**Kick-off: heavy robot arm for handling and spot welding**

The buyer runs body-shop and machine-loading lines with its own maintenance crew and pays for every repair. It needs a floor-mounted, six-axis jointed robot arm, 400 a year. The control cabinet, with its six servo drives, exists and stands apart.

What the arm must do:

- Carry 210 kg, with the load's centre up to 300 mm ahead of the tool face and 200 mm off its axis.
- Reach 2,658 mm from the vertical axis to the wrist centre.
- Turn ±180° at the base. The wrist rolls ±300° and bends ±110°; the tool turns ±300°.
- Top speeds of at least 90, 80 and 75°/s at base, shoulder and elbow, and 105, 105 and 170°/s at the wrist. A full load at full stretch may be lifted more slowly.
- Repeat a position within ±0.1 mm.
- Hold its load when power fails.

What it must fit:

- Mass of the arm: 1,600 kg at most.
- Tool face to ISO 9409-1-125-6-M10.
- Supply of 380 V three-phase, 8 kW.
- 32 signal circuits for the tool, from the base to a socket at the elbow.
- Moved by crane, or by the site's fork trucks, whose tines are 75 x 40 mm.

Where it works:

- Weld spatter, dust and coolant. Wrist to IP67, cable connections at the base to IP54.
- Three shifts a day for eight years.
- Any motor must be exchanged on the line within two hours, with hand tools and a hoist.

The arm without its cabinet should cost no more than €24,000 to make. Processes and suppliers are open.

---

**What 210 kg asks at full stretch**

The load weighs 210 x 9.81 = 2,060 N. Its centre may lie √(560² + 200²) = 595 mm from the wrist centre, since the tool face stands 260 mm ahead of that point. At full reach the load alone puts 2,060 x (2.346 + 0.595) = 6,060 N m on the shoulder. With the arm's own weight I estimate 12,500 N m. That figure decides the layout.

The links are 312 mm from J1 forward to J2, 1,075 to J3, then 235 up and 1,282 ahead to the wrist centre. With J2 leaning 76° forward, the reach is 312 + 1,075 sin 76° + √(1,282² + 235²) = 2,658 mm.

**A spring carries half the weight**

A 5.5 kW motor gives 35 N m. Through 236:1 at 85% that is 7,020 N m, and the J2 reducer is rated at 7,000. About 5,500 N m must come from elsewhere. A counterweight 0.8 m behind the shoulder would need 5,500 / (9.81 x 0.8) = 700 kg, which breaks the mass limit. A gas cylinder is compact, but the buyer would have to check and recharge it for eight years. I choose steel coil springs.

Three nested springs sit in a barrel that swings behind the shoulder, and their rod pulls on a pin 205 mm behind J2. Upright, they pull 13 kN through the axis and give no torque. At 76° forward the rod has moved 188 mm, so the pull is 13 + 0.110 x 188 = 34 kN, and 34 kN x 0.204 m = 6,900 N m. Over the whole range I estimate that at most 6,900 N m is left for the drive.

A parallel linkage could keep the elbow motor low, but it adds rods and pivots that wear. The arm stays serial, with the J3 motor on its own axis.

**A full circle, with the cables in the middle**

A J1 motor on the axis would push the cables outside, where they would wind round the turret. So the motor stands 165 mm to the left. Its 22-tooth pinion drives an 88-tooth gear round a sleeve with a 68 mm bore. With a hollow 45:1 reducer the ratio is 180, and 35 x 180 x 0.85 = 5,350 N m. At the 13,000 N m peak, an estimated inertia of 3,400 kg m² reaches 100°/s in about half a second.

A fixed stop would take its own width out of the ±180°. The stop is therefore a lever that swings 20° each way. In a crash it bends round a nose on its block and is replaced.

**Wrist power from the elbow**

Three 8.5 kg motors at the wrist would sit 1.3 m further out and add 3 x 8.5 x 9.81 x 1.3 = 325 N m to J2, more than it has left. They stand on the back of the elbow housing instead and drive three concentric shafts through the forearm. No motor or cable then lies in the wet, dirty end.

- J4 gives 8 x 220 x 0.85 = 1,496 N m and J5 is rated at 1,450. The load takes 2,060 x 0.595 = 1,225, which leaves at least 225 for the head's own weight. Even the whole wrist, about 90 kg, would take only 90 x 9.81 x 0.15 = 132 with its centre 150 mm out.
- J6 gives 8 x 136 x 0.79 = 860 N m, against 2,060 x 0.2 = 412.

Each wrist joint has a cycloidal reducer. Mitre gears turn the drive round the corner, and a shim pack behind each sets its backlash.

**Iron castings and bought joints**

The price aim decides the structure. At 400 a year patterns pay, and welded boxes would need long seams and stress relief. Aluminium would save mass that the limit does not ask for, at less than half the stiffness. Nine pieces are therefore sand-cast in ductile iron, from base to tilting head, with draft on the walls and 3 mm of stock on machined faces. The lower arm is a hollow casting with 15 mm walls. The forearm tube is Ø134 with 12 mm walls; the load alone bends it with 2,970 N m / 129 cm³ = 23 MPa.

Reducers are bought with their own main bearings, so each joint is one bolted unit. Twelve M16 screws at J2 hold 12 x 103 kN x 0.15 x 0.115 m = 21 kN m by friction, against a 17.5 kN m peak. Only two motor sizes are used, three of each, which keeps the buyer's stock of spares small. Spur gears are hobbed in 16MnCr5, case-hardened and ground, for the sake of repeatability. The lower arm's two hub covers, the brackets and the connector box are laser-cut sheet and plate; only the brackets' feet, 40 mm thick, are flame-cut.

**Cables**

The leads run from the box at the rear up the J1 sleeve, over the turret, through the hollow lower arm and on to the elbow. They are clamped on each link and twist over the length between base and turret. The tool's 32 circuits end in a socket on the elbow's shelf. Foam gaskets, squeezed from 3 to 2 mm, close the box.

**Building, lifting and repair**

The base takes the J1 reducer and the centre gear. The turret comes down on two long dowels, which guide it before its seal and bearing meet their seats. Then follow the J1 motor, the J2 drive, the lower arm, the balancer, the elbow, the forearm with its shafts, and the wrist. The wrist's splines enter while the wrist motors are still off.

Every motor stands outside on four screws and two plugs. Before the J2 motor comes off, a Ø24 pin through lugs on turret and arm locks the arm upright; for J3 the forearm is propped, and for J4 to J6 the tool, or without one the tilting head, is propped, since each brake leaves with its motor. The balancer comes off by three sliding pins. Its eye then lands on the cap after 2 mm and keeps the 13 kN locked in, so the barrel may only be opened in a press. With a hexagon key the buyer's crew could undo plain screws on the cap, or on the lid, behind which lies the rod's nut. The cap's twelve M8 and the lid's four M6 are therefore screws whose hexagons shear off at assembly and leave smooth round heads; a tired spring then costs the buyer a whole exchange balancer.

Four brackets take the tines. The right pair's windows are centred 524 mm from J1 and the left pair's 382, because the turret reaches 452 mm on the right.

**Check against the brief**

- Reach: met, 2,658 mm.
- Payload: the torque is enough at J4, J5 and J6. J2 has only about 100 N m to spare, less than the error of my weight estimate, so it is to be tested. J3 is missed by a few percent. The load takes 2,060 x 1.90 = 3,910 N m, and the wrist (about 90 kg at 1.3 m) 1,150. The forearm and elbow need more than the 440 left of the reducer's 5,500. The motor can hold it; reducer life in that pose is to be tested. So is the tilting load on all the reducers' main bearings, which the torque ratings do not cover. J3 must get a reducer with a higher rating, chosen by the weight of forearm and elbow in the model; each kilo that it adds takes about 10 N m from J2, so the balancer may have to pull harder too. The J2 unit's 7,000 would do, but it is 33 kg heavier, which takes about 330 N m where J2 has 100 to spare, and its Ø390 flange does not fit the elbow's Ø330 disc. The rating, the seats in elbow housing and lower arm, and the balancer's pull have to be worked out together. The model below still has the 5,500 N m unit, and no arm may be released for building until the stronger one is drawn.
- Travel: met, with ±180° at J1, ±355° at J4, ±125° at J5 and ±360° at J6, against ±180°, ±300°, ±110° and ±300°.
- Top speed: met, at 100, 90, 85, 120, 120 and 190°/s against 90, 80, 75, 105, 105 and 170. The fastest motors, at J4 and J5, turn 120 / 6 x 220 = 4,400 of their 4,500 rpm. Full continuous torque at J2 ends at 1,500 rpm, or 38°/s.
- Repeatability, IP67, IP54 and the supply (8 kW, and 400 V motors on 380 V): to be tested. Against weld spatter and coolant, the leads that run bare at turret and elbow still need a resistant jacket, and the motors a protection class.
- Holding on power loss: every motor has a brake; holding torque to be tested.
- Mass: met, 1,400 kg of the 1,600 allowed, with room for a J3 reducer 33 kg heavier.
- Tool face and 32 circuits: met, with six M10 on a 125 mm circle round an 80 H7 bore, and 32 contacts in the sockets at base and elbow.
- Lifting: the 84 mm windows take the 75 mm tines; strength is to be tested. If only two brackets carry, a right foot of 25 mm would bend with 6,870 N x 196 mm / 5,680 mm³ = 237 MPa at its outer screw hole. S355 of that thickness yields at 345, which is too close for a lift with people beside it, so the right feet are 40 mm thick, for 237 x (25 / 40)² = 93 MPa, and the left ones too, to keep the windows level. For the crane each bracket has a Ø40 sling hole, but 208 mm above the floor, below the centre of mass: the slinging, and its safety against tipping, must be worked out.
- Motor exchange in two hours: to be tested, also with a dead J2 motor and the arm low, where a hoist must raise it before the pin fits.
- Eight years: to be tested. With a factor of 1.18 for the curvature of its coils, the outer spring sees 1.18 x 8 x 20.1 kN x 204 / (π x 26³) = 701 MPa at full lean, so all three are shot-peened and preset, and need a rig test. The lives of reducers, bearings and twisting cables have to be calculated from the buyer's duty cycle.
- Cost: not costed; prices for castings, reducers and motors must be added up against the €24,000 before release. Iron castings, shared motors and flat sheet parts serve it.

Other weak spots: a J1 crash at full speed, reach and load carries about 5.2 kJ, and lever and brake absorb an estimated 4.7 kJ at first yield and 5.8 as the steel hardens. The first figure is 0.5 kJ short, so the lever must be made stronger, with pin and dog to match, unless a crash test proves the second. The keys of the J6 mitre gears see about 170 MPa at peak; their fatigue under reversing load is to be calculated, and the keys lengthened if it falls short, together with the gears' hubs, which they nearly fill. The heavy sections of barrel cap and wrist body may shrink in casting, so the first ones are to be cut open.

design.py (build123d, millimetres) builds the pieces and their assembly, and ends with product, the parts list, where each made piece names the folder of its shop programs. Its other words: bodies: what moves as one, the first standing still; joins: how the copies of a body hold; joints: a tree, each at 0 in the pose drawn; stops: copies that meet at the end of a range; loops: pins that close a linkage; couples: gears, screws, belts and cables; followers: pushed along until they touch; springs: their two ends; cables: drawn only; order: each copy with the way it comes from, and how far; show: about six seconds of the product at work; stands: false if it is held, hung or bolted down; mounted: what a wall, door or bench holds; pushed: stays until it is moved on; yearly: how many are made in a year; spec: the ratings, loads, sizes and flows of such a product; drives: what moves each axis; tools: tool points with their payload; tolerances: datums, sizes and fits that matter, by piece. Part 1 of 6:

FILE: design.py
"""Six-axis floor-mounted industrial arm: 210 kg payload, 2,658 mm reach, spring balancer, in-line wrist."""

import math
from collections import namedtuple
from functools import cache
from itertools import accumulate

from build123d import *


# ------------------------------------------------------------------ axes and pose
# The robot faces -X; its left side is -Y. Each casting is drawn in the frame of its own link.
SHOULDER_X, SHOULDER_Z = -312, 650
ARM_LENGTH, ELBOW_OFFSET, FOREARM_LENGTH, WRIST_LENGTH = 1075, 235, 1282, 260
ARM_LEAN, FOREARM_RISE = 25, 31
J2_BACK, J2_FORWARD, J3_UP, J3_DOWN = 60, 76, 165, 78
PAYLOAD = 210

ON_ARM = Pos(SHOULDER_X, 0, SHOULDER_Z) * Rot(0, ARM_LEAN, 0)  # origin on J2, Z toward J3
ON_ELBOW = ON_ARM * Pos(0, 0, ARM_LENGTH) * Rot(0, FOREARM_RISE - ARM_LEAN, 0) * Pos(0, 0, ELBOW_OFFSET)  # origin on J4, over J3
ON_WRIST = ON_ELBOW * Pos(-FOREARM_LENGTH, 0, 0)  # origin at the wrist centre
ON_FLOOR = Location()
X, Y, Z = Vector(1, 0, 0), Vector(0, 1, 0), Vector(0, 0, 1)

# ------------------------------------------------------------------ shop sizes
STOCK, DRAFT, LEAD_IN, EDGE = 3, 1.2, 1, 0.5  # machining stock, draft angle, chamfers of seats and of turned edges
SLIP, PILOT, CLOSE, PRESS = 0.04, 0.04, 0.02, 0.07  # off a shaft; off a spigot (h7 in H7); off a ground pin or a sliding ring; onto a pressed pin
SNUG, TIGHT, FIRM = 0.01, 0.03, 0.045  # interference: of ball bearings (k5, K7) and of keyed gears, which a screw or shoulders retain; of the roller bearing and of dowels; of needle bearings
PITCH = {3: 0.5, 4: 0.7, 5: 0.8, 6: 1, 8: 1.25, 10: 1.5, 12: 1.75, 16: 2, 20: 2.5, 24: 3}
CLEARANCE = {3: 3.4, 4: 4.5, 5: 5.5, 6: 6.6, 8: 9, 10: 11, 12: 13.5, 16: 17.5, 20: 24}
COUNTERBORE = {5: 10, 6: 11, 8: 15, 10: 18, 12: 20, 16: 26}
CAP_HEAD = {3: (5.5, 2.5), 4: (7, 3), 5: (8.5, 4), 6: (10, 5), 8: (13, 6), 10: (16, 8), 12: (18, 10), 16: (24, 14)}  # ISO 4762: head, key
RELIEF = 4.5  # length of the run-out groove of a turned thread
POINT = 0.3  # height of a 118 degree drill point, in diameters
BACKLASH, J1_BACKLASH, MITRE_BACKLASH, ROOT_BLEND = 0.05, 0.07, 0.08, 0.4  # off each tooth: of the wrist's ground spur gears, of those of J1, of a mitre gear as shimmed; at its root
SEAL_LEAD = (2.25, 6)  # DIN 3760: depth and length of the 20 degree cone that opens a seal's lip
SPLINE_PLAY, END_FLOAT = 0.04, 3  # off each tooth of a spline; between a shaft's end and the floor of its socket

Drilling = namedtuple("Drilling", "name points way d depth thread length head sunk cone ream pitch", defaults=(0, 0, 0, 0, 0, False, 0))
Seat = namedtuple("Seat", "name floor up d depth hollow island lead", defaults=(0, 0, 0, 0))  # a round face or bore, from its floor up
Flat = namedtuple("Flat", "name floor up along length width depth r", defaults=(STOCK + 1, 11))  # a rectangular face or pocket
Turned = namedtuple("Turned", "start outside inside lead", defaults=((), ()))  # steps along Z as (diameter, end); lead: a cone on the far end
Gear = namedtuple("Gear", "module teeth start end backlash", defaults=(BACKLASH,))
Key = namedtuple("Key", "width height length sunk")  # DIN 6885 A; sunk: depth in the shaft
Bearing = namedtuple("Bearing", "code bore outer width grams kind cage", defaults=("deep groove ball bearing {}", 0))  # cage: how far it lies behind the rings' faces
Spring = namedtuple("Spring", "outer wire coils free hand pilot step")  # pilot, step: diameter and height of the step that centres each end


def circle_of(centre, axis, d, angles):
    """Points on a circle about an axis: so many evenly, or at the given angles."""
    angles = [360 / angles * (k + 0.5) for k in range(angles)] if isinstance(angles, int) else angles
    plane = Plane(centre, x_dir=Y if abs(axis.X) else X, z_dir=Vector(*map(abs, axis)))
    return [plane.from_local_coords((d / 2 * math.cos(math.radians(a)), d / 2 * math.sin(math.radians(a)))) for a in angles]


def tapped(name, points, way, m, length, through=False):
    length += 2 * PITCH[m] * through
    return Drilling(name, [Vector(p) for p in points], way, round(m - PITCH[m], 1), length + 2.5 * PITCH[m], m, length)


def clear(name, points, way, m, depth, sunk=0, countersunk=False):
    """Screw holes from the face that the head bears on; sunk: height of the counterbore over it."""
    return Drilling(name, [Vector(p) for p in points], way, CLEARANCE[m], depth + 1, head=COUNTERBORE[m] if sunk else 0, sunk=sunk, cone=2.24 * m + 0.2 if countersunk else 0)


def drilled(name, points, way, d, depth, ream=False):
    return Drilling(name, [Vector(p) for p in points], way, d, depth, ream=ream)


def dowel_holes(name, points, way, dowel, grip=0):
    """Reamed from the joint face, for the half of a dowel that lies on this side; with grip where the dowel is to stay."""
    return drilled(name, points, way, dowel[0] - grip, dowel[1] / 2 + 1, ream=True)


def witness_hole(point, way):
    """Two of these, one on each link, stand in line when the joint is at zero"""
    return drilled("zero mark", [point], way, 4, 2)


def spline(module, teeth, end, length):
    return Gear(module, teeth, end - length, end, SPLINE_PLAY)


def tip_of(gear):
    return gear.module * (gear.teeth + 2)


def socket_of(gear):
    """Bore of a spline's socket."""
    return round(gear.module * (gear.teeth - 1.6), 1)


def neck_of(gear, length):
    """Run-out for the hob behind a spline: diameter, from, to."""
    return math.floor(gear.module * (gear.teeth - 2.6)), gear.start - length, gear.start


def shifted(points, by):
    return [Vector(p) + by for p in points]


# ------------------------------------------------------------------ bought units (insides
Motor = namedtuple("Motor", "name square flange notch stator brake cap length pilot circle screw shaft shaft_length key socket_at socket grams")
LARGE_MOTOR = Motor("AC servo motor 180 frame, 400 V 5.5 kW, 35 N m to 1500 rpm, 105 N m peak, 4000 rpm max, with 24 V brake, absolute encoder, PTC thermal protector and oil seal",
                    176, 18, 60, 165, 245, 114, 295, 114.3, 200, 12, 35, 79, Key(10, 8, 56, 5), 205, 30, 28000)
WRIST_MOTOR = Motor("AC servo motor 110 frame, 400 V 2.5 kW, 8 N m to 3000 rpm, 24 N m peak, 4500 rpm max, with 24 V brake, absolute encoder, PTC thermal protector and oil seal",
                    110, 12, 38, 75, 155, 96, 205, 95, 130, 8, 19, 55, Key(6, 6, 40, 3.5), 105, 24, 8500)
MOTOR_PILOT, SHAFT_SHOULDER, ENCODER_SOCKET, ENCODER_FROM_END, SOCKET_BASE, SOCKET_THREAD, PLUG_LENGTH = 6, 8, 16, 22, 6, 10, 30
O_RING, O_RING_DEPTH, O_RING_WIDTH, FACE_GROOVE = 2, 1.6, 2.8, 3
FACE_RING = {"sleeve": 90, 1: 296, "forearm": 228, 4: 170, 5: 135}  # middle of the groove: under the cable sleeve, on three carriers, under the forearm

# Cycloidal reducers, along Z from the case's back. Screw circles are (diameter, count or angles, thread).
Reducer = namedtuple("Reducer", "ratio torque body case_length flange flange_from flange_to carrier carrier_from length hub case_screws carrier_screws grams")
J1_GROUPS = [group + step for group in (100, 220, 340) for step in (-9.5, 0, 9.5)]  # over the carrier's three posts
J5_GROUPS = [group + step for group in (60, 180, 300) for step in (-22, 0, 22)]
REDUCER = {
    1: Reducer(45, 5400, 400, 122, 450, 72, 96, 370, 12, 134, 140, (424, 18, 12), (336, J1_GROUPS, 16), 105000),
    2: Reducer(236, 7000, 330, 118, 390, 72, 97, 290, 12, 132, 55, (362, 18, 12), (230, 12, 16), 88000),
    3: Reducer(211, 5500, 272, 118, 325, 72, 97, 236, 12, 132, 55, (300, 16, 12), (180, 12, 16), 55000),
    4: Reducer(110, 1500, 212, 90, 250, 15, 35, 180, 10, 93, 76, (232, 12, 8), (150, 12, 10), 19000),
    5: Reducer(110, 1500, 186, 62, 226, 0, 15, 158, 8, 66, 30, (206, 12, 8), (116, J5_GROUPS, 10), 12500),
    6: Reducer(68, 900, 168, 67, 200, 6, 21, 140, 10, 73, 30, (184, 12, 8), (106, 12, 10), 9000),
}
RACE, RUNNING = 4, 0.05  # step of the main bearings; gap round a turning part
# Dowels as (diameter, length). Those of J1 stand so far out that they guide the turret before its seal and bearing meet the sleeve and the gear.
DOWEL_8, DOWEL_10, DOWEL_12, DOWEL_16 = (8, 20), (10, 24), (12, 40), (16, 60)
DOWEL_LEAD = {8: 1.6, 10: 2, 12: 2.5, 16: 3}
# A dowel beside a pilot leaves the centring to it. Diameter and length of the free end: stepped at J1, a diamond at the forearm and at J6
DOWEL_NOSE = {8: (8 - SLIP, 11), 16: (15.5, 31)}
DOWEL_DIAMOND = {8: (3.2, 5.6)}  # half diagonals of the rhombus that relieves the nose: toward the pilot, and across
CARRIER_DOWELS = {1: (DOWEL_16, (40, 160)), 5: (DOWEL_10, (120,)), 6: (DOWEL_8, (180,))}  # on the screws' circle, at these angles
J1_CASE_RIB = (40, 222)  # width and reach of the ribs between the case's screws

SEALED = "deep groove ball bearing {}-2RS, sealed"
B6011, B6012 = Bearing(6011, 55, 90, 18, 390, SEALED), Bearing(6012, 60, 95, 18, 420, SEALED)
B6209, B6804, B6808 = Bearing(6209, 45, 85, 19, 410), Bearing(6804, 20, 32, 7, 18, None), Bearing(6808, 40, 52, 7, 33, SEALED)
B6820, B6902, B6911 = Bearing(6820, 100, 125, 13, 310), Bearing(6902, 15, 28, 7, 16, None), Bearing(6911, 55, 80, 13, 185)
B6302, B6903 = Bearing(6302, 15, 42, 13, 82), Bearing(6903, 17, 30, 7, 18, None)
B5902 = Bearing(5902, 15, 28, 18, 50, "combined needle roller and angular contact bearing NKIA {}", 0.5)
B22208 = Bearing(22208, 40, 80, 28, 570, "sealed spherical roller bearing BS2-2208-2RS with grease groove and holes")
# Needle bearings without an inner ring: they run on the hardened and ground nose of each drive shaft.
NEEDLE = {4: Bearing("NK60", 60, 72, 25, 170, "needle roller bearing NK 60/25"), 5: Bearing("HK4016", 40, 47, 16, 40, "sealed drawn cup needle bearing {}-2RS"),
          6: Bearing("HK2216", 22, 28, 16, 18, "sealed drawn cup needle bearing {}-2RS")}
PINION_NEEDLE = Bearing("HK3516", 35, 42, 16, 35, "drawn cup needle bearing {}")  # on the hub of the J4 pinion
SLEEVE_SEAL, SHAFT_SEAL, FOREARM_SEAL = (80, 100, 10), (55, 80, 8), (60, 72, 8)  # DIN 3760
KEY_5, KEY_6, KEY_8 = Key(5, 5, 18, 3), Key(6, 6, 18, 3.5), Key(8, 7, 18, 4)
KEY_PLAY = 0.3  # over a key's back
BUSH_BORE, BUSH_OUTER, ROD_BUSH, TRUNNION_BUSH = 40, 44, 40, 16
WIPER = (BUSH_BORE, 48, 4)
BUFFER_D, BUFFER_HEIGHT, BUFFER_THREAD, BUFFER_STUD = 50, 20, 10, 14
NIPPLE_THREAD, NIPPLE_STUD, NIPPLE_HEX, NIPPLE_HEIGHT = 6, 5.5, 7, 10.5  # DIN 71412 A
PLUG_THREAD, PLUG_PITCH, PLUG_HEIGHT = 12, 1.5, 10  # DIN 906
SET_SCREW, CIRCLIP = (6, 8), (52, 63, 2, 2.15)  # ISO 4026; DIN 471 for 55: groove, outside, thickness, groove's width
BORE_CIRCLIP = (83.5, 70, 2.5, 2.65)  # DIN 472 for 80: groove, inside, thickness, groove's width
WASHER = {5: (5.5, 18, 2), 6: (6.6, 22, 2), 8: (9, 28, 3)}  # ISO 7094
# DIN 988 shim rings as (bore, outside). Each pack is made up at assembly from rings of 0.1 to 0.5, to 0.5 +- 0.3, and is drawn as one ring.
SHIM, SHIM_15, SHIM_20, SHIM_40, SHIM_75 = 0.5, (15, 21), (20, 28), (40, 50), (75, 95)
LUG_HOLE, LUG_WIDTH, LUG_THICK, LUG_REACH, LUG_TUBE = 6.4, 10, 1.7, 18, 5.5  # ring terminal, 6 mm2
HANGER_BAND, HANGER_STUD = (5, 20), 8  # rubber-lined pipe clamps for the harness


def case_circle(joint, centre, axis):
    return circle_of(centre, axis, *REDUCER[joint].case_screws[:2])


def carrier_circle(joint, centre, axis):
    return circle_of(centre, axis, *REDUCER[joint].carrier_screws[:2])


def carrier_dowels(joint, centre, way, grip=0):
    dowel, angles = CARRIER_DOWELS[joint]
    return dowel_holes("carrier dowels", circle_of(centre, way, REDUCER[joint].carrier_screws[0], angles), way, dowel, grip)


def motor_circle(motor, centre, axis):
    return circle_of(centre, axis, motor.circle, 4)


def plug_hole(name, point, way, depth):
    return tapped(name, [point], way, PLUG_THREAD, PLUG_HEIGHT + 4)._replace(d=PLUG_THREAD - PLUG_PITCH, depth=depth, pitch=PLUG_PITCH)


def nipple_hole(point, way, depth):
    return tapped("grease nipple", [point], way, NIPPLE_THREAD, NIPPLE_STUD + 2.5)._replace(depth=depth)


def buffer_hole(name, place):
    return tapped(name, [place.position], -Plane(place).z_dir, BUFFER_THREAD, BUFFER_STUD + 2.5)


# ------------------------------------------------------------------ base
BASE_WALL, BASE_DECK, BASE_STEP, BASE_TOP = 16, 190, 168, 222
BASE_DRUM, BASE_NECK = 476, 460
BASE_FRONT, BASE_REAR, BASE_END_HALF = -340, 345, 142
BASE_SIDE, BASE_SIDE_HALF, BASE_DECK_FRONT, BASE_DECK_RIGHT = 290, 175, -275, 255
BASE_NOTCH = (0, 120, -300, -245, 168)  # x, x, y, y and floor of the notch in the left wall
FOOT_X, FOOT_Y, FOOT_HEIGHT, FOOT_CORNER = (150, 343), (120, 350), 25, 25
FLOOR_HOLES = [(204, 325), (318, 325)]  # for M20 anchors
REAR_WALL = [(290, 0), (290, BASE_END_HALF), (320, 256), (BASE_REAR - 1, 256)]
REAR_WALL_TOP, BOX_SEAT = 212, 176  # half the width of the raised seat of the connector box
CABLE_DOOR, DOOR_Z, DOOR_GASKET = (236, 74, 20), 128, 16  # width, height, corner radius; its middle; width of the gasket round it
CORNERS = [(sx, sy) for sx in (-1, 1) for sy in (-1, 1)]
J1_BACK = BASE_TOP - REDUCER[1].flange_from
J1_DRAIN_Z, J1_DRAIN_ANGLE, J1_DRAIN_WAY = 200, 280, 16  # a plug in the reducer's case, reached through the neck
J1_GAUGE, GAUGE_PIN = (-60, -265), 8  # at zero a pin drops through the turntable into the deck

BRACKET_X, BRACKET_PLATE, BRACKET_FOOT, BRACKET_FOOT_WIDTH, BRACKET_FOOT_FROM = 261, 20, 40, 72, 238
BRACKET_SCREWS_Y = {-1: (260, 296), 1: (260, 328)}  # left, right
BRACKET_Z = FOOT_HEIGHT + BRACKET_FOOT
# Outlines as (distance from the middle, height over the foot plate, corner radius). The right pair clears the wide side of the turret.
LEFT_BRACKET = [(318, 0), (446, 0), (446, 123, 10), (382, 211, 14), (318, 123, 10)]
RIGHT_BRACKET = [(385, 0), (588, 0), (588, 123, 10), (524, 211, 14), (385, 55, 10)]
FORK_WINDOW, FORK_WINDOW_Z, SLING_HOLE, SLING_Z, LASH_HOLE = (84, 86), 58, 40, 143, (436, 45, 40)

# The connector box is two folded channels, welded tight all round. Foam gaskets close its three openings, and its screws go in with sealant: IP54.
BOX_SHEET, BOX_BEND, BOX_REAR, BOX_BOTTOM, BOX_TOP, BOX_HALF = 4, 4, 450, 5, 211, 261
BOX_SCREWS = [(y, z) for y in (-152, 152) for z in (116, 176)]  # into the base, reached through the window for the connector plate
BOX_PAD, BOX_PAD_AT, BOX_PAD_HOLES = (46, 112, 6), (398, 114), 64  # a tapped pad on each side
FOAM, FOAM_SQUEEZED = 3, 2
PLATE_SIZE, PLATE_Z, PLATE_WINDOW = (400, 112), 146, (364, 80)
PLATE_SCREWS = [(y, PLATE_Z + z) for y in (-191, 0, 191) for z in (-48, 48)]
INLET_Y, INLET_SIZE, INLET_CUT, INLET_SCREWS = (-115, 25), (113, 43.5, 29), (86, 36), (103, 32)  # size 16 B bulkhead housings
USER_Y, USER_CUT, USER_FLANGE, USER_SCREWS, USER_HEIGHT = 135, 30, 42, 32, 17
INLET_DEPTH = 28
BOARD_SIZE, BOARD_Z, BOARD_THICK, BOARD_HOLES, STANDOFF = (110, 66), 48, 1.6, (100, 56), 25
BOARD_PLUG, BOARD_CELLS = (0, -24), [(-26, 21), (-26, 1)]  # plus pins of the two AA holders
HOLDER_PEG, HOLDER_PEGS = 2.6, [(2.75, 6), (49.25, -6)]
HATCH_Z, HATCH_SIZE, HATCH_WINDOW, HATCH_SCREWS = 58, (92, 60), (62, 44), (-38.5, 38.5)  # the cells are changed through it
EARTH_AT = (170, 52)
DECK_CLAMP, DECK_EARTH = (262, 0, BASE_DECK - BASE_WALL), (262, 75, BASE_DECK - BASE_WALL)
# Bore and height of the harness clamps, each a little under the leads that it grips: all fourteen, the ten to the arm, the eight to the upper motors, one motor's two
WIDE_BUNDLE, BUNDLE, NARROW_BUNDLE, PAIR = (42, 48), (35, 34), (31, 34), (19.5, 24)
EDGE_BORE = 60  # of the rubber bushes in both ends of the cable sleeve

# The J1 stop: the dog swings the lever onto a buffer pad, and then onto a nose of the block half way from its pin to the dog. In a crash the lever bends round that nose, and is replaced.
# It gives way at 85 to 100 kN on the dog, 63 from the nose. Over 30 degrees of bend it takes 2.8 kJ at first yield and 3.9 as the steel hardens; the brake takes 1.9 more on the way.
STOP_X, STOP_HALF, STOP_FLOOR, STOP_TOP = (320, 446), 72, 240, 264
STOP_SCREWS, STOP_DOWELS, STOP_SINK = [(334, y) for y in (-30, 0, 30)], [(332, -56), (332, 56)], 14
LEVER_PIVOT, LEVER_REACH, LEVER_TIP, LEVER_THICK, LEVER_EYE, LEVER_PIN, LEVER_SWING = 420, 188, 26, 20, 48, 25, 20
LEVER_TAPER = math.degrees(math.asin((LEVER_EYE - LEVER_TIP) / (2 * LEVER_REACH - LEVER_TIP)))
STOP_PAD, STOP_PAD_AT, STOP_SQUEEZE = (24, 12, 20), 24, 3  # length, thickness, height; its middle from the pivot; how far it stands before the steel
STOP_NOSE, STOP_RELIEF = 58, 46  # the nose from the pivot; degrees by which the block falls back beyond it
STOP_PIN = Turned(REAR_WALL_TOP + 1, [(LEVER_PIN - SLIP, STOP_FLOOR + LEVER_THICK + 0.2), (38, STOP_TOP + 1)])
STOP_SET_Z = (REAR_WALL_TOP + STOP_FLOOR) / 2  # a set screw keeps the pin in
DOG_WIDTH, DOG_CHEEKS, DOG_CHEEKS_Z = 40, (-298, -230, 44), 262  # the dog lies in a slot between two cheeks: x, x, half their width
DOG = [(-232, 277), (-305, 277), (-305, 236, 11), (-313, 226), (-313, 217), (-272, 217), (-272, DOG_CHEEKS_Z, 11), (-232, DOG_CHEEKS_Z)]
DOG_SCREWS = [(-245, DOG_CHEEKS_Z), (-288, 240)]  # x, and z under the head

SLEEVE = Turned(J1_BACK - 10, [(128, J1_BACK), (SLEEVE_SEAL[0], 372)], [(68, 372)], SEAL_LEAD)
SLEEVE_SCREWS = circle_of((0, 0, SLEEVE.start), Z, 106, 4)

# ------------------------------------------------------------------ turret
DISC_D, DISC_Z, RING_LEFT, RING_RIGHT, FLOOR_Z = 600, (277, 292), 504, 410, (338, 358)
FLOOR = [(0, 0, 256), (235, 425, 20), (-360, 425, 20), (-366, -76, 20)]
FLOOR_RIBS, RIB = {38: 292, 60: 440, 76: 400, 104: 400, 125: 470, 142: 440}, 22  # angle -> reach; the middle four run on to the beam under the cheek
FLOOR_BEAM = (-350, 226, 356, 412, 316)  # x, x, y, y and underside
DRUM_D, DRUM_RIM_Y, DRUM_BORE, DRUM_FLOOR_Y = 388, -55, 352, 8
DRUM_FOOT = [(-378, 350), (-118, 350), (-118, SHOULDER_Z), (-440, 560), (-452, 485)]
DRUM_FOOT_POCKET = [(-370, 378), (-136, 378), (-136, 600), (-436, 516)]
RING_ROOM = [(-260, 20), (-260, -260), (-10, -260), (-10, 20)]  # cored from below on each side of a rib, round the pedestal's foot
DRUM_CABLE_HOLE, DRUM_WINDOW = (-275, -14, 34), (-300, -205, 378, 432, 20)
DRUM_RIBS_X, DRUM_RIB = (-328, -203), [(-50, 350), (-104, 350), (-104, 362), (-56, 458), (-50, 458)]
DRUM_RIB_THICK = 14
TURRET_LUG = [(-445, 575), (-529, 497, 6), (-514, 474, 10), (-410, 436)]
TURRET_LUG_Y, LOCK_AT, LOCK_HOLE = (78, 143), (-164, -162), 24  # from the J2 axis: the reamed holes in both lugs take one pin when the arm stands at zero
BALANCER_Y, TRUNNION_X, TRUNNION_Z = 208, 326, SHOULDER_Z
TRUNNION_HALF, CHEEK_IN, CHEEK_OUT, CHEEK_PLATE = 145, 148, 187, 20  # from the balancer's middle plane
WEB = [(-200, 354, 4), (250, 354, 4), (TRUNNION_X, TRUNNION_Z, 68), (-224, 815, 4)]
WEB_POCKET = [(-105, 385, 10), (205, 400, 10), (278, 550, 6), (222, 600, 60), (214, 672, 6), (-105, 722, 10)]
WEB_PAD = (232, 700, 60, 26)  # x, z, length, width
WEB_ARCH = [(-84, 352), (84, 352), (84, 470, 60), (-84, 470, 60)]
CHEEK = [(-372, 352, 6), (244, 352, 6), (TRUNNION_X, TRUNNION_Z, 62)]
CHEEK_POCKET = [(-262, 380, 4), (226, 380, 4), (TRUNNION_X, TRUNNION_Z, 44)]
CHEEK_RIM, TRUNNION_BOSS, TRUNNION_PIN = 10, 104, 50
RAIL_Y, RAIL_TOP, RAIL_PADS_X, RAIL_PAD = 445, 374, (-188, 176), (90, 46, 7)
FLOOR_CLAMP, J1_CLAMP, J2_CLAMP = (-205, 316, FLOOR_Z[1]), (45, BALANCER_Y - CHEEK_IN - CHEEK_PLATE, 520), (-105, 128, FLOOR_Z[1])
SPINDLE_WAY = 56  # the buffer's lug is hollowed over one carrier screw, for the counterbore's holder and the driver
J1_MODULE, J1_PINION_TEETH, J1_WHEEL_TEETH = 3, 22, 88
J1_MOTOR_Y, J1_MOTOR_Z = -J1_MODULE * (J1_PINION_TEETH + J1_WHEEL_TEETH) / 2, 472
PEDESTAL_D, PEDESTAL_FOOT, PEDESTAL_PLATE, PEDESTAL_BORE, PEDESTAL_BOSS = 126, 112, (184, 17), 82, (28, 240, 412)
GEAR_ROOM, GEAR_ROOM_TOP, SLEEVE_BOSS, SLEEVE_HOLE = 286, 331, (150, 366), 88
J1_FACE = J1_BACK + REDUCER[1].length
J1_WHEEL_BEARING_Z, J1_PINION_BEARING_Z, J1_SCREW_Z = GEAR_ROOM_TOP + 3, 402, 341
# The motor locates the J1 pinion. Its bearing slides in a short seat, which it reaches after the teeth have met
PINION_FLOAT, PINION_WAY, PINION_WAY_Z = 2, B6011.outer + 2, J1_PINION_BEARING_Z + B6011.width + 3
# The reducer locates the J1 centre gear. Its bearing floats under a shoulder, which is relieved over the inner ring
WHEEL_FLOAT, WHEEL_RELIEF_D, WHEEL_RELIEF = 0.5, 116, 1
WHEEL_SHOULDER_Z = J1_WHEEL_BEARING_Z + B6820.width + WHEEL_FLOAT
WHEEL_RELIEF_Z = WHEEL_SHOULDER_Z + WHEEL_RELIEF
SLEEVE_SEAL_Z = J1_WHEEL_BEARING_Z + B6820.width + 2

# The J2 and J3 drives are stacked alike; each figure is counted from the motor's flange.
J2_MOTOR_Y, J3_MOTOR_Y = 0, 102
DRIVE_BACK, DRIVE_FLANGE, DRIVE_FACE = 28, 100, 160
HUB_SKIRT, HUB_FLOOR, HUB_COVER = 148, 188, 206
OVERRUN = 2  # degrees past the end of a range at which a buffer is met
REAR_STOP = (20, 240, 122)  # arm's stop face: x, z, and y of its buffer
REAR_STOP_PLACE = Pos(SHOULDER_X, 0, SHOULDER_Z) * Rot(0, J2_BACK + OVERRUN, 0) * Pos(REAR_STOP[0] + BUFFER_HEIGHT, REAR_STOP[2], REAR_STOP[1])
REAR_LUG, REAR_LUG_TOP, REAR_GUSSET = [(0, -50), (56, -50), (56, 6, 6), (0, 26, 3)], 143, (130, 24)  # from the buffer's foot; y; length and width

J1_WHEEL_GEAR, J1_PINION_GEAR = Gear(J1_MODULE, J1_WHEEL_TEETH, 297, 327, J1_BACKLASH), Gear(J1_MODULE, J1_PINION_TEETH, 295, 329, J1_BACKLASH)
J1_WHEEL_SEAT = J1_FACE + 17
J1_WHEEL = Turned(J1_WHEEL_GEAR.start, [(J1_MODULE * (J1_WHEEL_TEETH + 2), J1_WHEEL_GEAR.end), (107, J1_WHEEL_BEARING_Z), (B6820.bore + SNUG, J1_WHEEL_BEARING_Z + B6820.width)],
                  [(REDUCER[1].hub, J1_WHEEL_SEAT), (84, J1_WHEEL_BEARING_Z + B6820.width)])
J1_WHEEL_SCREWS = circle_of((0, 0, J1_WHEEL_GEAR.end - 9), Z, 124, 6)
J1_CIRCLIP_Z = J1_PINION_BEARING_Z + B6011.width
J1_SHAFT_END = J1_MOTOR_Z - LARGE_MOTOR.shaft_length
J1_PINION = Turned(J1_PINION_GEAR.start, [(J1_MODULE * (J1_PINION_TEETH + 2), J1_PINION_GEAR.end), (58, J1_PINION_BEARING_Z), (B6011.bore + SNUG, J1_MOTOR_Z - SHAFT_SHOULDER - 1)],
                   [(20, J1_SHAFT_END - 20), (13.5, J1_SHAFT_END), (LARGE_MOTOR.shaft, J1_MOTOR_Z - SHAFT_SHOULDER - 1)])

# ------------------------------------------------------------------ lower arm
ARM_PARTING, ARM_FACE_Y, ARM_FACE_SLOPE = 255, 304, 3.2
# Outline as (shoulder hub radius, elbow hub radius, x of the front edge, x of the rear edge): at the parting, and on the outer face.
ARM_WIDEST, ARM_FACE = (192, 163, -207, 56), (178, 150, -162, 42)
ARM_FRONT_Z, ARM_WAIST_Z, ARM_REAR_ANGLES = 450, 570, (28, -22)
ARM_INNER_FACE = [(97, -300), (97, 190), (213, 895), (213, 1300)]  # y, z
SHOULDER_RELIEF, ELBOW_RELIEF = 432, 372
NOTCH_DRAFT = 2
FRONT_STOP = (35, 56, 238)  # the face that carries the forward buffer: its slope, its distance from the J2 axis, the buffer's place along it
FRONT_STOP_FACE = Rot(0, FRONT_STOP[0], 0) * Pos(0, 0, FRONT_STOP[1])
FRONT_BUFFER_PLACE = FRONT_STOP_FACE * Pos(-FRONT_STOP[2], HUB_SKIRT, 0) * Rot(180 - NOTCH_DRAFT, 0, 0) * Pos(0, HUB_SKIRT - REAR_STOP[2], 0)
SHOULDER_NOTCHES = [(-260, -260), (300, -260), (300, 268), (REAR_STOP[0], 268), (REAR_STOP[0], 150), *((p.X, p.Z) for p in ((FRONT_STOP_FACE * Pos(-t, 0, 0)).position for t in (170, 350)))]
ELBOW_NOTCHES = [(-260, 1300), (-260, 935), (-101, 854), (-54, 950), (-3, 950), (-3, 822), (260, 822), (260, 1300)]
ARM_WALL, ARM_ROOM_Z = 15, (285, 805)
ARM_ROOM = [(ARM_ROOM_Z[0], -189, 76), (420, -190, 48), (570, -189, 39), (700, -185, 46), (ARM_ROOM_Z[1], -179, 62)]  # z, front, rear
# The room runs on toward both hubs, round their recesses, as (z, front, rear, inner y)
SHOULDER_ROOM, ELBOW_ROOM = [(110, -182, 140, 166), (ARM_ROOM_Z[0] + 8, -186, 72, 166)], [(ARM_ROOM_Z[1] - 8, -172, 58, 268), (985, -150, 118, 268)]
SHOULDER_HEEL = [(-184, 300), (-184, 224), (-4, 204), (-4, 300)]
ELBOW_HEEL = [(-168, 790), (-21, 790), (-21, 900), (-58, 900), (-93, 830), (-168, 868)]  # cored behind the two faces that stop J3
ELBOW_HEEL_LEAN = [(-170, 248), (-155, 278), (-170, 278)]  # x, y: its front wall leans in with the arm's
HEEL_PADS, HEEL_PAD = [(0, -25, 229), (ARM_LENGTH, 196, 199)], (50, 22, 4)  # on the inner face: the hub's z, angle, radius
SHOULDER_RECESS, SHOULDER_BAY = 310, [(-22, 90, 100), (-45, 190, 85)]
ELBOW_RECESS, ELBOW_BAY = 256, [(-28, 1000, 72), (-38, 905, 64)]
SHOULDER_DUCT, ELBOW_DUCT = (-85, -5, 222, 286, 240, 320), (-80, 2, 266, 339, 780, 890)
SHOULDER_COVER, ELBOW_COVER, COVER_SHEET, COVER_BOSS = 280, 240, 3, 60
CRANK, CRANK_BOSS, CRANK_TOP, CRANK_PIN, FORK_HALF, FORK_BACK, FORK_EYE_ROOM = 205, 124, 288, 48, 27, 163, 114
ARM_LUG = [(-186, -20), (-192, -190, 26), (-85, -188), (-60, -120)]
ARM_LUG_THICK = 28
ARM_PADS, ARM_PAD, ARM_PAD_HOLES = [(-65, 340), (-55, 815)], (130, 38, 4), (5, 33)
CLAMP_SIZE, CLAMP_BORE, CLAMP_SCREWS = (84, 66, 40), 54, 68
SHOULDER_CLAMP, ELBOW_CLAMP = (-45, 215, 212), (-38, 315, 922)  # middle of the clamp's foot
ARM_EARTH = (-100, SHOULDER_CLAMP[1] + STOCK, 180)
STUB = Turned(-80, [(58, -CLAMP_SIZE[2] / 2), (CLAMP_BORE + PRESS, CLAMP_SIZE[2] / 2)], [(46, CLAMP_SIZE[2] / 2)])
COVER_SCREW = Turned(-22, [(16, 0), (52, 4)])

# ------------------------------------------------------------------ balancer; origin on the trunnions, X to the rear
CRANK_AT = (ON_ARM * Pos(CRANK, BALANCER_Y, 0)).position
TRUNNION_AT = Vector(TRUNNION_X, BALANCER_Y, TRUNNION_Z)
ROD_OUT, ROD_HOME = (TRUNNION_AT - CRANK_AT).length, TRUNNION_X - SHOULDER_X - CRANK
ON_BARREL = Pos(TRUNNION_AT) * Rot(0, -math.degrees(math.asin((TRUNNION_Z - CRANK_AT.Z) / ROD_OUT)), 0)
ON_ROD = ON_BARREL * Pos(-ROD_OUT, 0, 0)
BARREL_D, BARREL_BAND, BARREL_BORE, BARREL_X, BARREL_END, BARREL_CORNER, BARREL_MOUTH = 270, (280, 32), 240, (-270, 235), 16, 16, 170
BARREL_BOSS, LID_D, LID_THICK = 76, 204, 12
CAP_FRONT, CAP_FLOOR, CAP_SPIGOT, CAP_PLAY, CAP_GUIDE = -325, -311, 5, 0.24, (72, -205)
CAP_SCREWS, LID_SCREWS = circle_of((BARREL_X[0], 0, 0), X, 260, 12), circle_of((BARREL_X[1], 0, 0), X, 187, 4)
LID_NIPPLE = -75  # greases the springs
SPRING_SEAT_HOME, SPRING_POCKET, CAP_VENT = 201, 238, (5, 41)  # the cap's pocket; diameter and radius of its vent
# Together 110 N/mm: 13 kN with the arm upright, 34 kN at full lean. Neighbours are wound against each other and stand 6 apart, each on steps of its own in cap and seat. Ends closed and ground; shot-peened and preset to solid
SPRINGS = {"Outer": Spring(230, 26, 8.5, 635, "right", 175, 16), "Middle": Spring(166, 18, 11.5, 605, "left", 128, 14), "Inner": Spring(118, 13, 15, 540, "right", 90, 12)}
*SPRING_LIFTS, SPRING_STEPS = accumulate((s.step for s in SPRINGS.values()), initial=0)  # of each spring's end over the floor; of the last step
SPRING_LIFT = dict(zip(SPRINGS, SPRING_LIFTS))
SPRING_FACE = ROD_HOME + SPRING_SEAT_HOME  # from the eye
SPRING_FITTED = {which: SPRING_FACE - ROD_OUT - CAP_FLOOR - 2 * lift for which, lift in SPRING_LIFT.items()}
EYE_D, EYE_THICK, EYE_NECK, ROD_THREAD, EYE_NIPPLE = 104, 46, 46, 24, 45  # the nipple stands so many degrees above the rod
SEAT_D, SEAT_RIM, SEAT_THICK, SEAT_BACK, NUT_WELL = 234, 8, 14, 214, 56
EYE_REACH = ROD_HOME + CAP_FRONT - 2  # off the robot the eye lands on the cap and holds the preload
SPRING_SEAT = Turned(SPRING_FACE - SPRING_STEPS, [*((s.pilot, SPRING_FACE - SPRING_LIFT[which]) for which, s in reversed(SPRINGS.items())), (SEAT_D, SPRING_FACE + SEAT_RIM), (SEAT_BACK, SPRING_FACE + SEAT_THICK)],
                     [(ROD_THREAD + 0.5, SPRING_FACE), (NUT_WELL, SPRING_FACE + SEAT_THICK)])
ROD = Turned(EYE_REACH - 32, [(ROD_THREAD, EYE_REACH), (BUSH_BORE - SLIP, SPRING_SEAT.start), (ROD_THREAD, SPRING_FACE + 31)])
ROD_THREADS = [(ROD.start, EYE_REACH - RELIEF), (SPRING_FACE - 4, ROD.outside[-1][1])]
BALANCER_STROKE = 190
# The three pins slide in, and four sunk screws hold each head
PIN_HEAD, PIN_HEAD_THICK, PIN_SCREWS = 95, 7, 76
TRUNNION = Turned(-PIN_HEAD_THICK, [(PIN_HEAD, 0), (TRUNNION_PIN - CLOSE, CHEEK_OUT - TRUNNION_HALF - 0.2), (BUSH_BORE - SLIP, CHEEK_OUT - TRUNNION_HALF + TRUNNION_BUSH - 0.5)])
CRANK_SHOULDER = CRANK_TOP - BALANCER_Y - B22208.width / 2
CRANKPIN = Turned(-PIN_HEAD_THICK, [(PIN_HEAD, 0), (CRANK_PIN - CLOSE, CRANK_SHOULDER), (B22208.bore - CLOSE, CRANK_TOP - HUB_SKIRT - 3)])
# The eye's inner ring lies between the pin's shoulder and a spacer, which rides in the eye's mouth and bears on a faced boss of the inner ear.
EAR_BOSS, EAR_BOSS_Y, EYE_MOUTH_D = 47, 25, B22208.outer - 8
EYE_SPACER = Turned(0.1 - EAR_BOSS_Y, [(EYE_MOUTH_D - 1, -B22208.width / 2 - 2), (CRANK_PIN, -B22208.width / 2)], [(B22208.bore + 0.2, -B22208.width / 2)])

# ------------------------------------------------------------------ elbow housing
GEARBOX_FRONT, GEARBOX_REAR, GEARBOX_HALF, GEARBOX_TOP = -255, -115, 130, 150
GEARBOX = [(GEARBOX_FRONT - STOCK, GEARBOX_TOP, 5), (GEARBOX_REAR + STOCK, GEARBOX_TOP, 8), (GEARBOX_REAR + STOCK, -308, 30), (-97, -364, 5), (GEARBOX_FRONT - STOCK, -328, 80)]
GEARBOX_ROOM, GEARBOX_ROOM_X, GEARBOX_MOUTH = (224, 30), (-222, -133), 180
ELBOW_POCKET = [(-238, -135, 12), (-90, -135), (-90, -340), (-238, -308, 60)]
ELBOW_POCKET_Y, ELBOW_CORED_Y = (-112, 84), 140
# Cored rooms in the right wall: beside the pocket (x, z), behind the long screws and beside the gears (y, z), under the zero mark (x, z)
ELBOW_WALL_ROOM = [(-224, -132), (-100, -132), (-118, -310), (-222, -262)]
ELBOW_CORNER_ROOM = [(44, -146), (ELBOW_CORED_Y, -146), (ELBOW_CORED_Y, -46), (44, -46)]
ELBOW_GEAR_BAY, ELBOW_MARK_ROOM = (96, ELBOW_CORED_Y - 2, -14, 64, 12), [(-106, -124), (-106, -82), (-62, -36), (-42, -50), (-42, -124)]
ELBOW_DISC, ELBOW_WALL_Y = 330, (126, 165)
ELBOW_WALL = [(-250, 84, 8), (-85, 84, 30), (-25, -20), (60, -95), (60, -235), (-120, -345), (-235, -290, 60), (-250, -120)]
ELBOW_LUG_ANGLE, ELBOW_LUG_RADIUS, ELBOW_LUG_SIZE, ELBOW_LUG_TOP = 28, 198, 54, 246
UP_LUG, UP_LUG_ANGLE, UP_LUG_RADIUS = (44, 54), 2, 212  # carries the buffer that stops J3 upward
ELBOW_PADS_Z, ELBOW_PAD, ELBOW_PAD_X, ELBOW_PAD_HOLES = (-182, -277), (104, 32, 4), -186, 76
ELBOW_BLOCKS = [(-212, -140, -10, 62, 12), (-225, -150, -50, 20, 5)]  # x, x, z, z and height of the bosses on the left wall
ELBOW_PLUG_Z, ELBOW_PLUG_BOSS = -203, (46, 14)
GEARBOX_PLUGS_Z, GEARBOX_BOSS, TOP_BOSS = (-86, 86), (28, 3), (-238, 24, 7)  # fill and drain on the left wall; x, diameter and height of the boss on top
SHELF_SHEET, SHELF_BEND, SHELF_TOP, SHELF_X, SHELF_OUT = 8, 12, 66, (-385, -130), 240
SHELF_CORNER = SHELF_SHEET + SHELF_BEND
SHELF_FLAT = ELBOW_WALL_Y[1] + SHELF_CORNER
SHELF_LEG, SHELF_SCREWS = [(-262, SHELF_TOP - SHELF_CORNER), (-130, SHELF_TOP - SHELF_CORNER), (-130, 30), (-178, -32), (-214, -32)], [(-214, 22), (-168, 22), (-195, -12)]
SHELF_PLAN = [(SHELF_X[1], SHELF_FLAT), (SHELF_X[1], SHELF_OUT, 6), (SHELF_X[0], SHELF_OUT, 6), (SHELF_X[0], SHELF_FLAT + 6, 6),
              (SHELF_LEG[0][0], SHELF_FLAT + 6), (SHELF_LEG[0][0], SHELF_FLAT)]
SHELF_CLAMP = (-338, 216, SHELF_TOP)  # an open guide for the tool's hoses
SHELF_SOCKET, SHELF_HANGER = (-252, 213, SHELF_TOP), (-162, 213, SHELF_TOP)
MARK_THICK, MARK_AT, MARK_POINT = 8, (-57, -38), 27
MARK_OUTLINE = [(-7, 23), (-7, -19), (0, -MARK_POINT), (7, -19), (7, 23)]

# Three concentric shafts; stations are distances ahead of J3
WRIST_MODULE, WRIST_PINION_TEETH, WRIST_WHEEL_TEETH, WRIST_FACE_WIDTH = 2, 30, 60, 16
WRIST_CENTRES = WRIST_MODULE * (WRIST_PINION_TEETH + WRIST_WHEEL_TEETH) / 2
WRIST_MOTOR_ANGLE = {4: 45, 5: 225, 6: 135}  # from the right side, upward
WRIST_MOTOR_AT = {j: circle_of((GEARBOX_REAR, 0, 0), X, 2 * WRIST_CENTRES, [a])[0] for j, a in WRIST_MOTOR_ANGLE.items()}
TEETH_AT = {6: 138, 5: 163, 4: 194}
SHAFT_FROM, SHAFT_STEP, SHAFT_TO = {6: 126.5, 5: 161, 4: 192}, {6: 168, 5: 199, 4: 241}, {6: 1053, 5: 1010, 4: 935}
REAR_BEARING_AT, REAR_FLOAT = 126, 0.3
# Each shaft is located at the elbow end only. Its nose runs in a needle bearing and slides in a 20 degree involute spline; the three splines enter one after another.
SHAFT_SPLINE = {4: spline(1, 56, SHAFT_TO[4], 30), 5: spline(1, 36, SHAFT_TO[5], 24)}
SHAFT_NECK = {j: neck_of(teeth, 12) for j, teeth in SHAFT_SPLINE.items()}
JOURNAL_FROM, FOREARM_SEAL_AT = {4: 846, 5: 908, 6: 985}, 858
NEEDLE_AT = {4: FOREARM_SEAL_AT + FOREARM_SEAL[2] + 0.5, **{j: SHAFT_TO[j - 1] - NEEDLE[j].width for j in (5, 6)}}
WHEEL_TIP, PINION_TIP = WRIST_MODULE * (WRIST_WHEEL_TEETH + 2), WRIST_MODULE * (WRIST_PINION_TEETH + 2)
WHEEL_GEAR = {j: Gear(WRIST_MODULE, WRIST_WHEEL_TEETH, at, at + WRIST_FACE_WIDTH) for j, at in TEETH_AT.items()}
PINION_GEAR = {j: Gear(WRIST_MODULE, WRIST_PINION_TEETH, at, at + WRIST_FACE_WIDTH) for j, at in TEETH_AT.items()}
WHEEL = {
    6: Turned(REAR_BEARING_AT + B6804.width, [(24, REAR_BEARING_AT + B6804.width + 1.5), (40, TEETH_AT[6]), (WHEEL_TIP, WHEEL_GEAR[6].end), (40, SHAFT_FROM[5] - 1.5), (24, SHAFT_FROM[5])], [(B6804.bore, SHAFT_FROM[5])]),
    5: Turned(TEETH_AT[5], [(WHEEL_TIP, WHEEL_GEAR[5].end), (60, SHAFT_FROM[4] - 1.5), (44, SHAFT_FROM[4])], [(B6808.bore, SHAFT_FROM[4])]),
    4: Turned(TEETH_AT[4], [(WHEEL_TIP, WHEEL_GEAR[4].end), (80, SHAFT_STEP[4] - B6012.width - 2), (70, SHAFT_STEP[4] - B6012.width)], [(B6012.bore, SHAFT_STEP[4] - B6012.width)]),
}
WHEEL_KEY, WHEEL_KEY_AT = {6: KEY_6, 5: KEY_8, 4: KEY_8}, {6: 148, 5: 180, 4: 211}
WHEEL_SET_AT = {5: 185, 4: 215.5}  # set screws; the J6 gear is shut in between two bearings
SHAFT = {
    6: Turned(SHAFT_FROM[6], [(B6804.bore + SNUG, SHAFT_STEP[6]), (23, SHAFT_STEP[6] + 4), (24, JOURNAL_FROM[6]), (NEEDLE[6].bore, SHAFT_TO[6])]),
    5: Turned(SHAFT_FROM[5], [(B6808.bore + SNUG, SHAFT_STEP[5]), (42, JOURNAL_FROM[5]), (NEEDLE[5].bore, SHAFT_NECK[5][1]), (tip_of(SHAFT_SPLINE[5]), SHAFT_TO[5])],
              [(B6804.outer - SNUG, SHAFT_STEP[6]), (26, NEEDLE_AT[6]), (NEEDLE[6].outer - FIRM, SHAFT_TO[5])]),
    4: Turned(SHAFT_FROM[4], [(B6012.bore + SNUG, SHAFT_STEP[4]), (64, JOURNAL_FROM[4]), (NEEDLE[4].bore, SHAFT_NECK[4][1]), (tip_of(SHAFT_SPLINE[4]), SHAFT_TO[4])],
              [(B6808.outer - SNUG, SHAFT_STEP[5]), (45, NEEDLE_AT[5]), (NEEDLE[5].outer - FIRM, SHAFT_TO[4])]),
}
PINION_FROM, PINION_HUB = -GEARBOX_REAR + SHAFT_SHOULDER, 34
PINION_TO = {j: max(PINION_GEAR[j].end, -GEARBOX_REAR + WRIST_MOTOR.shaft_length + 1) for j in (5, 6)}
PINION = {j: Turned(PINION_FROM, [(PINION_HUB, PINION_GEAR[j].start), (PINION_TIP, PINION_GEAR[j].end)] + [(PINION_HUB, end)] * (end > PINION_GEAR[j].end), [(WRIST_MOTOR.shaft, end)])
          for j, end in PINION_TO.items()}

# The J4 teeth lie beyond the end of their motor's shaft. An adapter under the motor reaches past the other two gears, and carries a needle bearing right behind the teeth
ADAPTER_FLANGE, ADAPTER_BLANK, ADAPTER_SPIGOT, ADAPTER_NOSE = 10, 156, 14, (52, TEETH_AT[4] - 2)
MOTOR_FROM = {j: -GEARBOX_REAR - ADAPTER_FLANGE * (j == 4) for j in WRIST_MOTOR_AT}
PINION_NEEDLE_AT, ADAPTER_GROOVE, J4_SHAFT_END = ADAPTER_NOSE[1] - PINION_NEEDLE.width, 4 - GEARBOX_REAR, MOTOR_FROM[4] + WRIST_MOTOR.shaft_length
ADAPTER = Turned(MOTOR_FROM[4], [(ADAPTER_BLANK, -GEARBOX_REAR), (WRIST_MOTOR.pilot - CLOSE, ADAPTER_SPIGOT - GEARBOX_REAR), ADAPTER_NOSE],
                 [(WRIST_MOTOR.pilot, MOTOR_FROM[4] + MOTOR_PILOT + 1), (38, PINION_NEEDLE_AT), (PINION_NEEDLE.outer - FIRM, ADAPTER_NOSE[1])])
J4_PINION = Turned(MOTOR_FROM[4] + SHAFT_SHOULDER + 0.5, [(33, PINION_NEEDLE_AT - 3), (PINION_NEEDLE.bore, TEETH_AT[4]), (PINION_TIP, PINION_GEAR[4].end)],
                   [(WRIST_MOTOR.shaft, J4_SHAFT_END), (CLEARANCE[6], J4_SHAFT_END + 17), (12, PINION_GEAR[4].end)])

# ------------------------------------------------------------------ forearm; (radius, station)
NOSE_AT, NOSE_D, TUBE_D, TUBE_BORE = 930, 250, 134, 110
FOREARM_ROOT, FOREARM_SPIGOT = -GEARBOX_FRONT, 10
FOREARM_STEPS = [(125, 266), (118, 267), (118, 278), (107, 279)]
FOREARM_FLARE = [(107, 279), (78, 345), (TUBE_D / 2, 435)]
FOREARM_CONE, FOREARM_NOSE_FROM = 825, 897
# A bulkhead behind the nose carries the J4 shaft's seal and needle bearing, and shuts the J4 reducer's grease in
BULKHEAD, BULKHEAD_HUB, BULKHEAD_BORE, NOSE_PLUGS_AT = (878, 892), (46, 852), FOREARM_SEAL[1] - 2 * STOCK, 906
FOREARM_ROOM = [(42, 215), (42, 247), (72, 252), (72, 300), (TUBE_BORE / 2, 380), (TUBE_BORE / 2, 832), (92, BULKHEAD[0]), (BULKHEAD_HUB[0] + 2, BULKHEAD[0]), BULKHEAD_HUB,
                (BULKHEAD_BORE / 2, BULKHEAD_HUB[1]), (BULKHEAD_BORE / 2, BULKHEAD[1]), (100, BULKHEAD[1]), (100, 940)]
FOREARM_BOSSES, FOREARM_BOSS = (504, 705), (28, 81)
# Three root screws go in through each motor's bore, and three long ones through the free corner
ROOT_CIRCLE, ROOT_SINK, FREE_CORNER = 204, 13, 315
ROOT_SCREWS = circle_of((GEARBOX_ROOM_X[0] - ROOT_SINK, 0, 0), X, ROOT_CIRCLE, [a + step for a in WRIST_MOTOR_ANGLE.values() for step in (-18, 0, 18)])
CORNER_SCREWS = circle_of((GEARBOX_REAR - 5, 0, 0), X, ROOT_CIRCLE, [FREE_CORNER + step for step in (-18, 0, 18)])
ROOT_DOWEL = circle_of((GEARBOX_FRONT, 0, 0), X, ROOT_CIRCLE, [0])
J4_BACK = NOSE_AT - REDUCER[4].flange_from

# ------------------------------------------------------------------ wrist
WRIST_REAR = FOREARM_LENGTH - J4_BACK - REDUCER[4].length
HEAD_D, HEAD_HALF, HEAD_ROOM, HEAD_MOUTH, NECK_D, NECK_BORE = 144, 62, 80, 86, 110, 80
WRIST_FLANGE_D, WRIST_FLANGE_FROM, WRIST_RIB = 190, 246, (196, 10)
NECK_PAD, NECK_PAD_X, NECK_FLAT, NECK_PAD_SCREWS = (60, 32, 6), 152, 52, 36
J5_DOWEL_SLOT = (12, DOWEL_10[0] + SLIP)  # length and width: it points at the pilot, which centres the J5 carrier, so the dowel only clocks it
NECK_PLUG_X, NECK_RUN_OUT = 130, [(NECK_BORE / 2 - STOCK - 0.3, 12), (NECK_BORE / 2, 20)]
Mitre = namedtuple("Mitre", "module teeth face hub back")  # apex at the origin; back: the shoulder behind its shim pack
LARGE_MITRE, SMALL_MITRE = Mitre(2.5, 30, 14, 56, 58), Mitre(2, 24, 10, 26, 40)
FRONT_BEARING_X, CARRIER_SPIGOT, SPIGOT_PLAY = 70, 6, 0.1  # the shims behind the quill's rear bearing leave this play, so that the J4 carrier seats on its flange alone
REAR_BEARING_X = WRIST_REAR - CARRIER_SPIGOT - SPIGOT_PLAY - SHIM - B6012.width
INNER_BEARING_X, QUILL_NOSE = (SMALL_MITRE.back, 212), 40
QUILL_FLOOR, QUILL_END = FOREARM_LENGTH - SHAFT_TO[5] - END_FLOAT, FOREARM_LENGTH - SHAFT_SPLINE[5].start
QUILL = Turned(30, [(QUILL_NOSE + SNUG, LARGE_MITRE.back), (B6209.bore + SNUG, FRONT_BEARING_X + B6209.width), (52, REAR_BEARING_X - 6), (67, REAR_BEARING_X), (B6012.bore + SNUG, QUILL_END)],
               [(B5902.outer - SNUG, INNER_BEARING_X[0] + B5902.width), (24, INNER_BEARING_X[1]), (B6903.outer - SNUG, QUILL_FLOOR), (socket_of(SHAFT_SPLINE[5]), QUILL_END)])
SPINDLE_ENTRY = 18
SPINDLE_SPLINE = spline(0.8, 19, FOREARM_LENGTH - SHAFT_TO[6] + SPINDLE_ENTRY, SPINDLE_ENTRY)
SPINDLE_NECK = neck_of(SPINDLE_SPLINE, 10)
SPINDLE = Turned(19, [(B5902.bore + SNUG, INNER_BEARING_X[0] + B5902.width), (20, INNER_BEARING_X[1]), (B6903.bore + SNUG, SPINDLE_NECK[1]), (tip_of(SPINDLE_SPLINE), SPINDLE_SPLINE.end)])
SMALL_KEY_AT, LARGE_KEY_AT, MITRE_SET_AT = 30, 44, 49

TILT_GAP, TILT_DRUM_D, TILT_DRUM_Y, TILT_CHEEK_Y, TILT_FRONT, TILT_FLANGE = 66, 250, -113, 128, -165, (210, -148)
TILT_CHEEK = [(0, 0, TILT_DRUM_D / 2 - 2), (-150, 86, 14), (-150, -86, 14)]
TILT_BRIDGE = [(-79, -10, 6), (-79, 10, 6), (-126, 77, 10), (-152, 77), (-152, -77), (-126, -77, 10)]
CARRIER_ROOM = 2  # milled out of the bridge round the end of the J5 carrier, which turns past it
TILT_LUGS, TILT_LUG, TILT_PAD = (45, 135, 225, 315), (26, 22, 112), (20, 32, 109)  # length, width, reach
CASE_PLUGS, MITRE_PLUG_X = (112, 34), -139  # y, and distance from the idler
TRANSFER_TEETH = 29
TRANSFER_PITCH = WRIST_MODULE * TRANSFER_TEETH
CROSS_X = (0, -2 * TRANSFER_PITCH)
OVAL_R, GEAR_CASE_R, GEAR_CASE_FLOOR, MITRE_ROOM = 68, 44, 96, 58
OVAL_SCREWS = [(56, 0)] + [(x, z * side) for x, z in ((10, 55), (-TRANSFER_PITCH, 56), (-140, 50)) for side in (1, -1)]
GASKET, GASKET_SQUEEZED, OVAL_THICK, OVAL_POCKET, OVAL_EDGE = 1, 0.85, 21, 14, 5
CARTRIDGE_TOP, CARTRIDGE_SCREWS, CARTRIDGE_GROOVE = GEAR_CASE_FLOOR + 8, 70, 84
CARTRIDGE_PILOT = B6911.bore + 2
CARTRIDGE = Turned(SMALL_MITRE.back, [(B6911.bore - CLOSE, TILT_GAP), (CARTRIDGE_PILOT - CLOSE, GEAR_CASE_FLOOR), (84, CARTRIDGE_TOP)],
                   [(B6302.outer - SNUG, SMALL_MITRE.back + B6302.width), (32, CARTRIDGE_TOP - B6302.width), (B6302.outer - SNUG, CARTRIDGE_TOP)])
TRANSFER_GEAR = Gear(WRIST_MODULE, TRANSFER_TEETH, 110, 126)
TRANSFER_TIP = WRIST_MODULE * (TRANSFER_TEETH + 2)
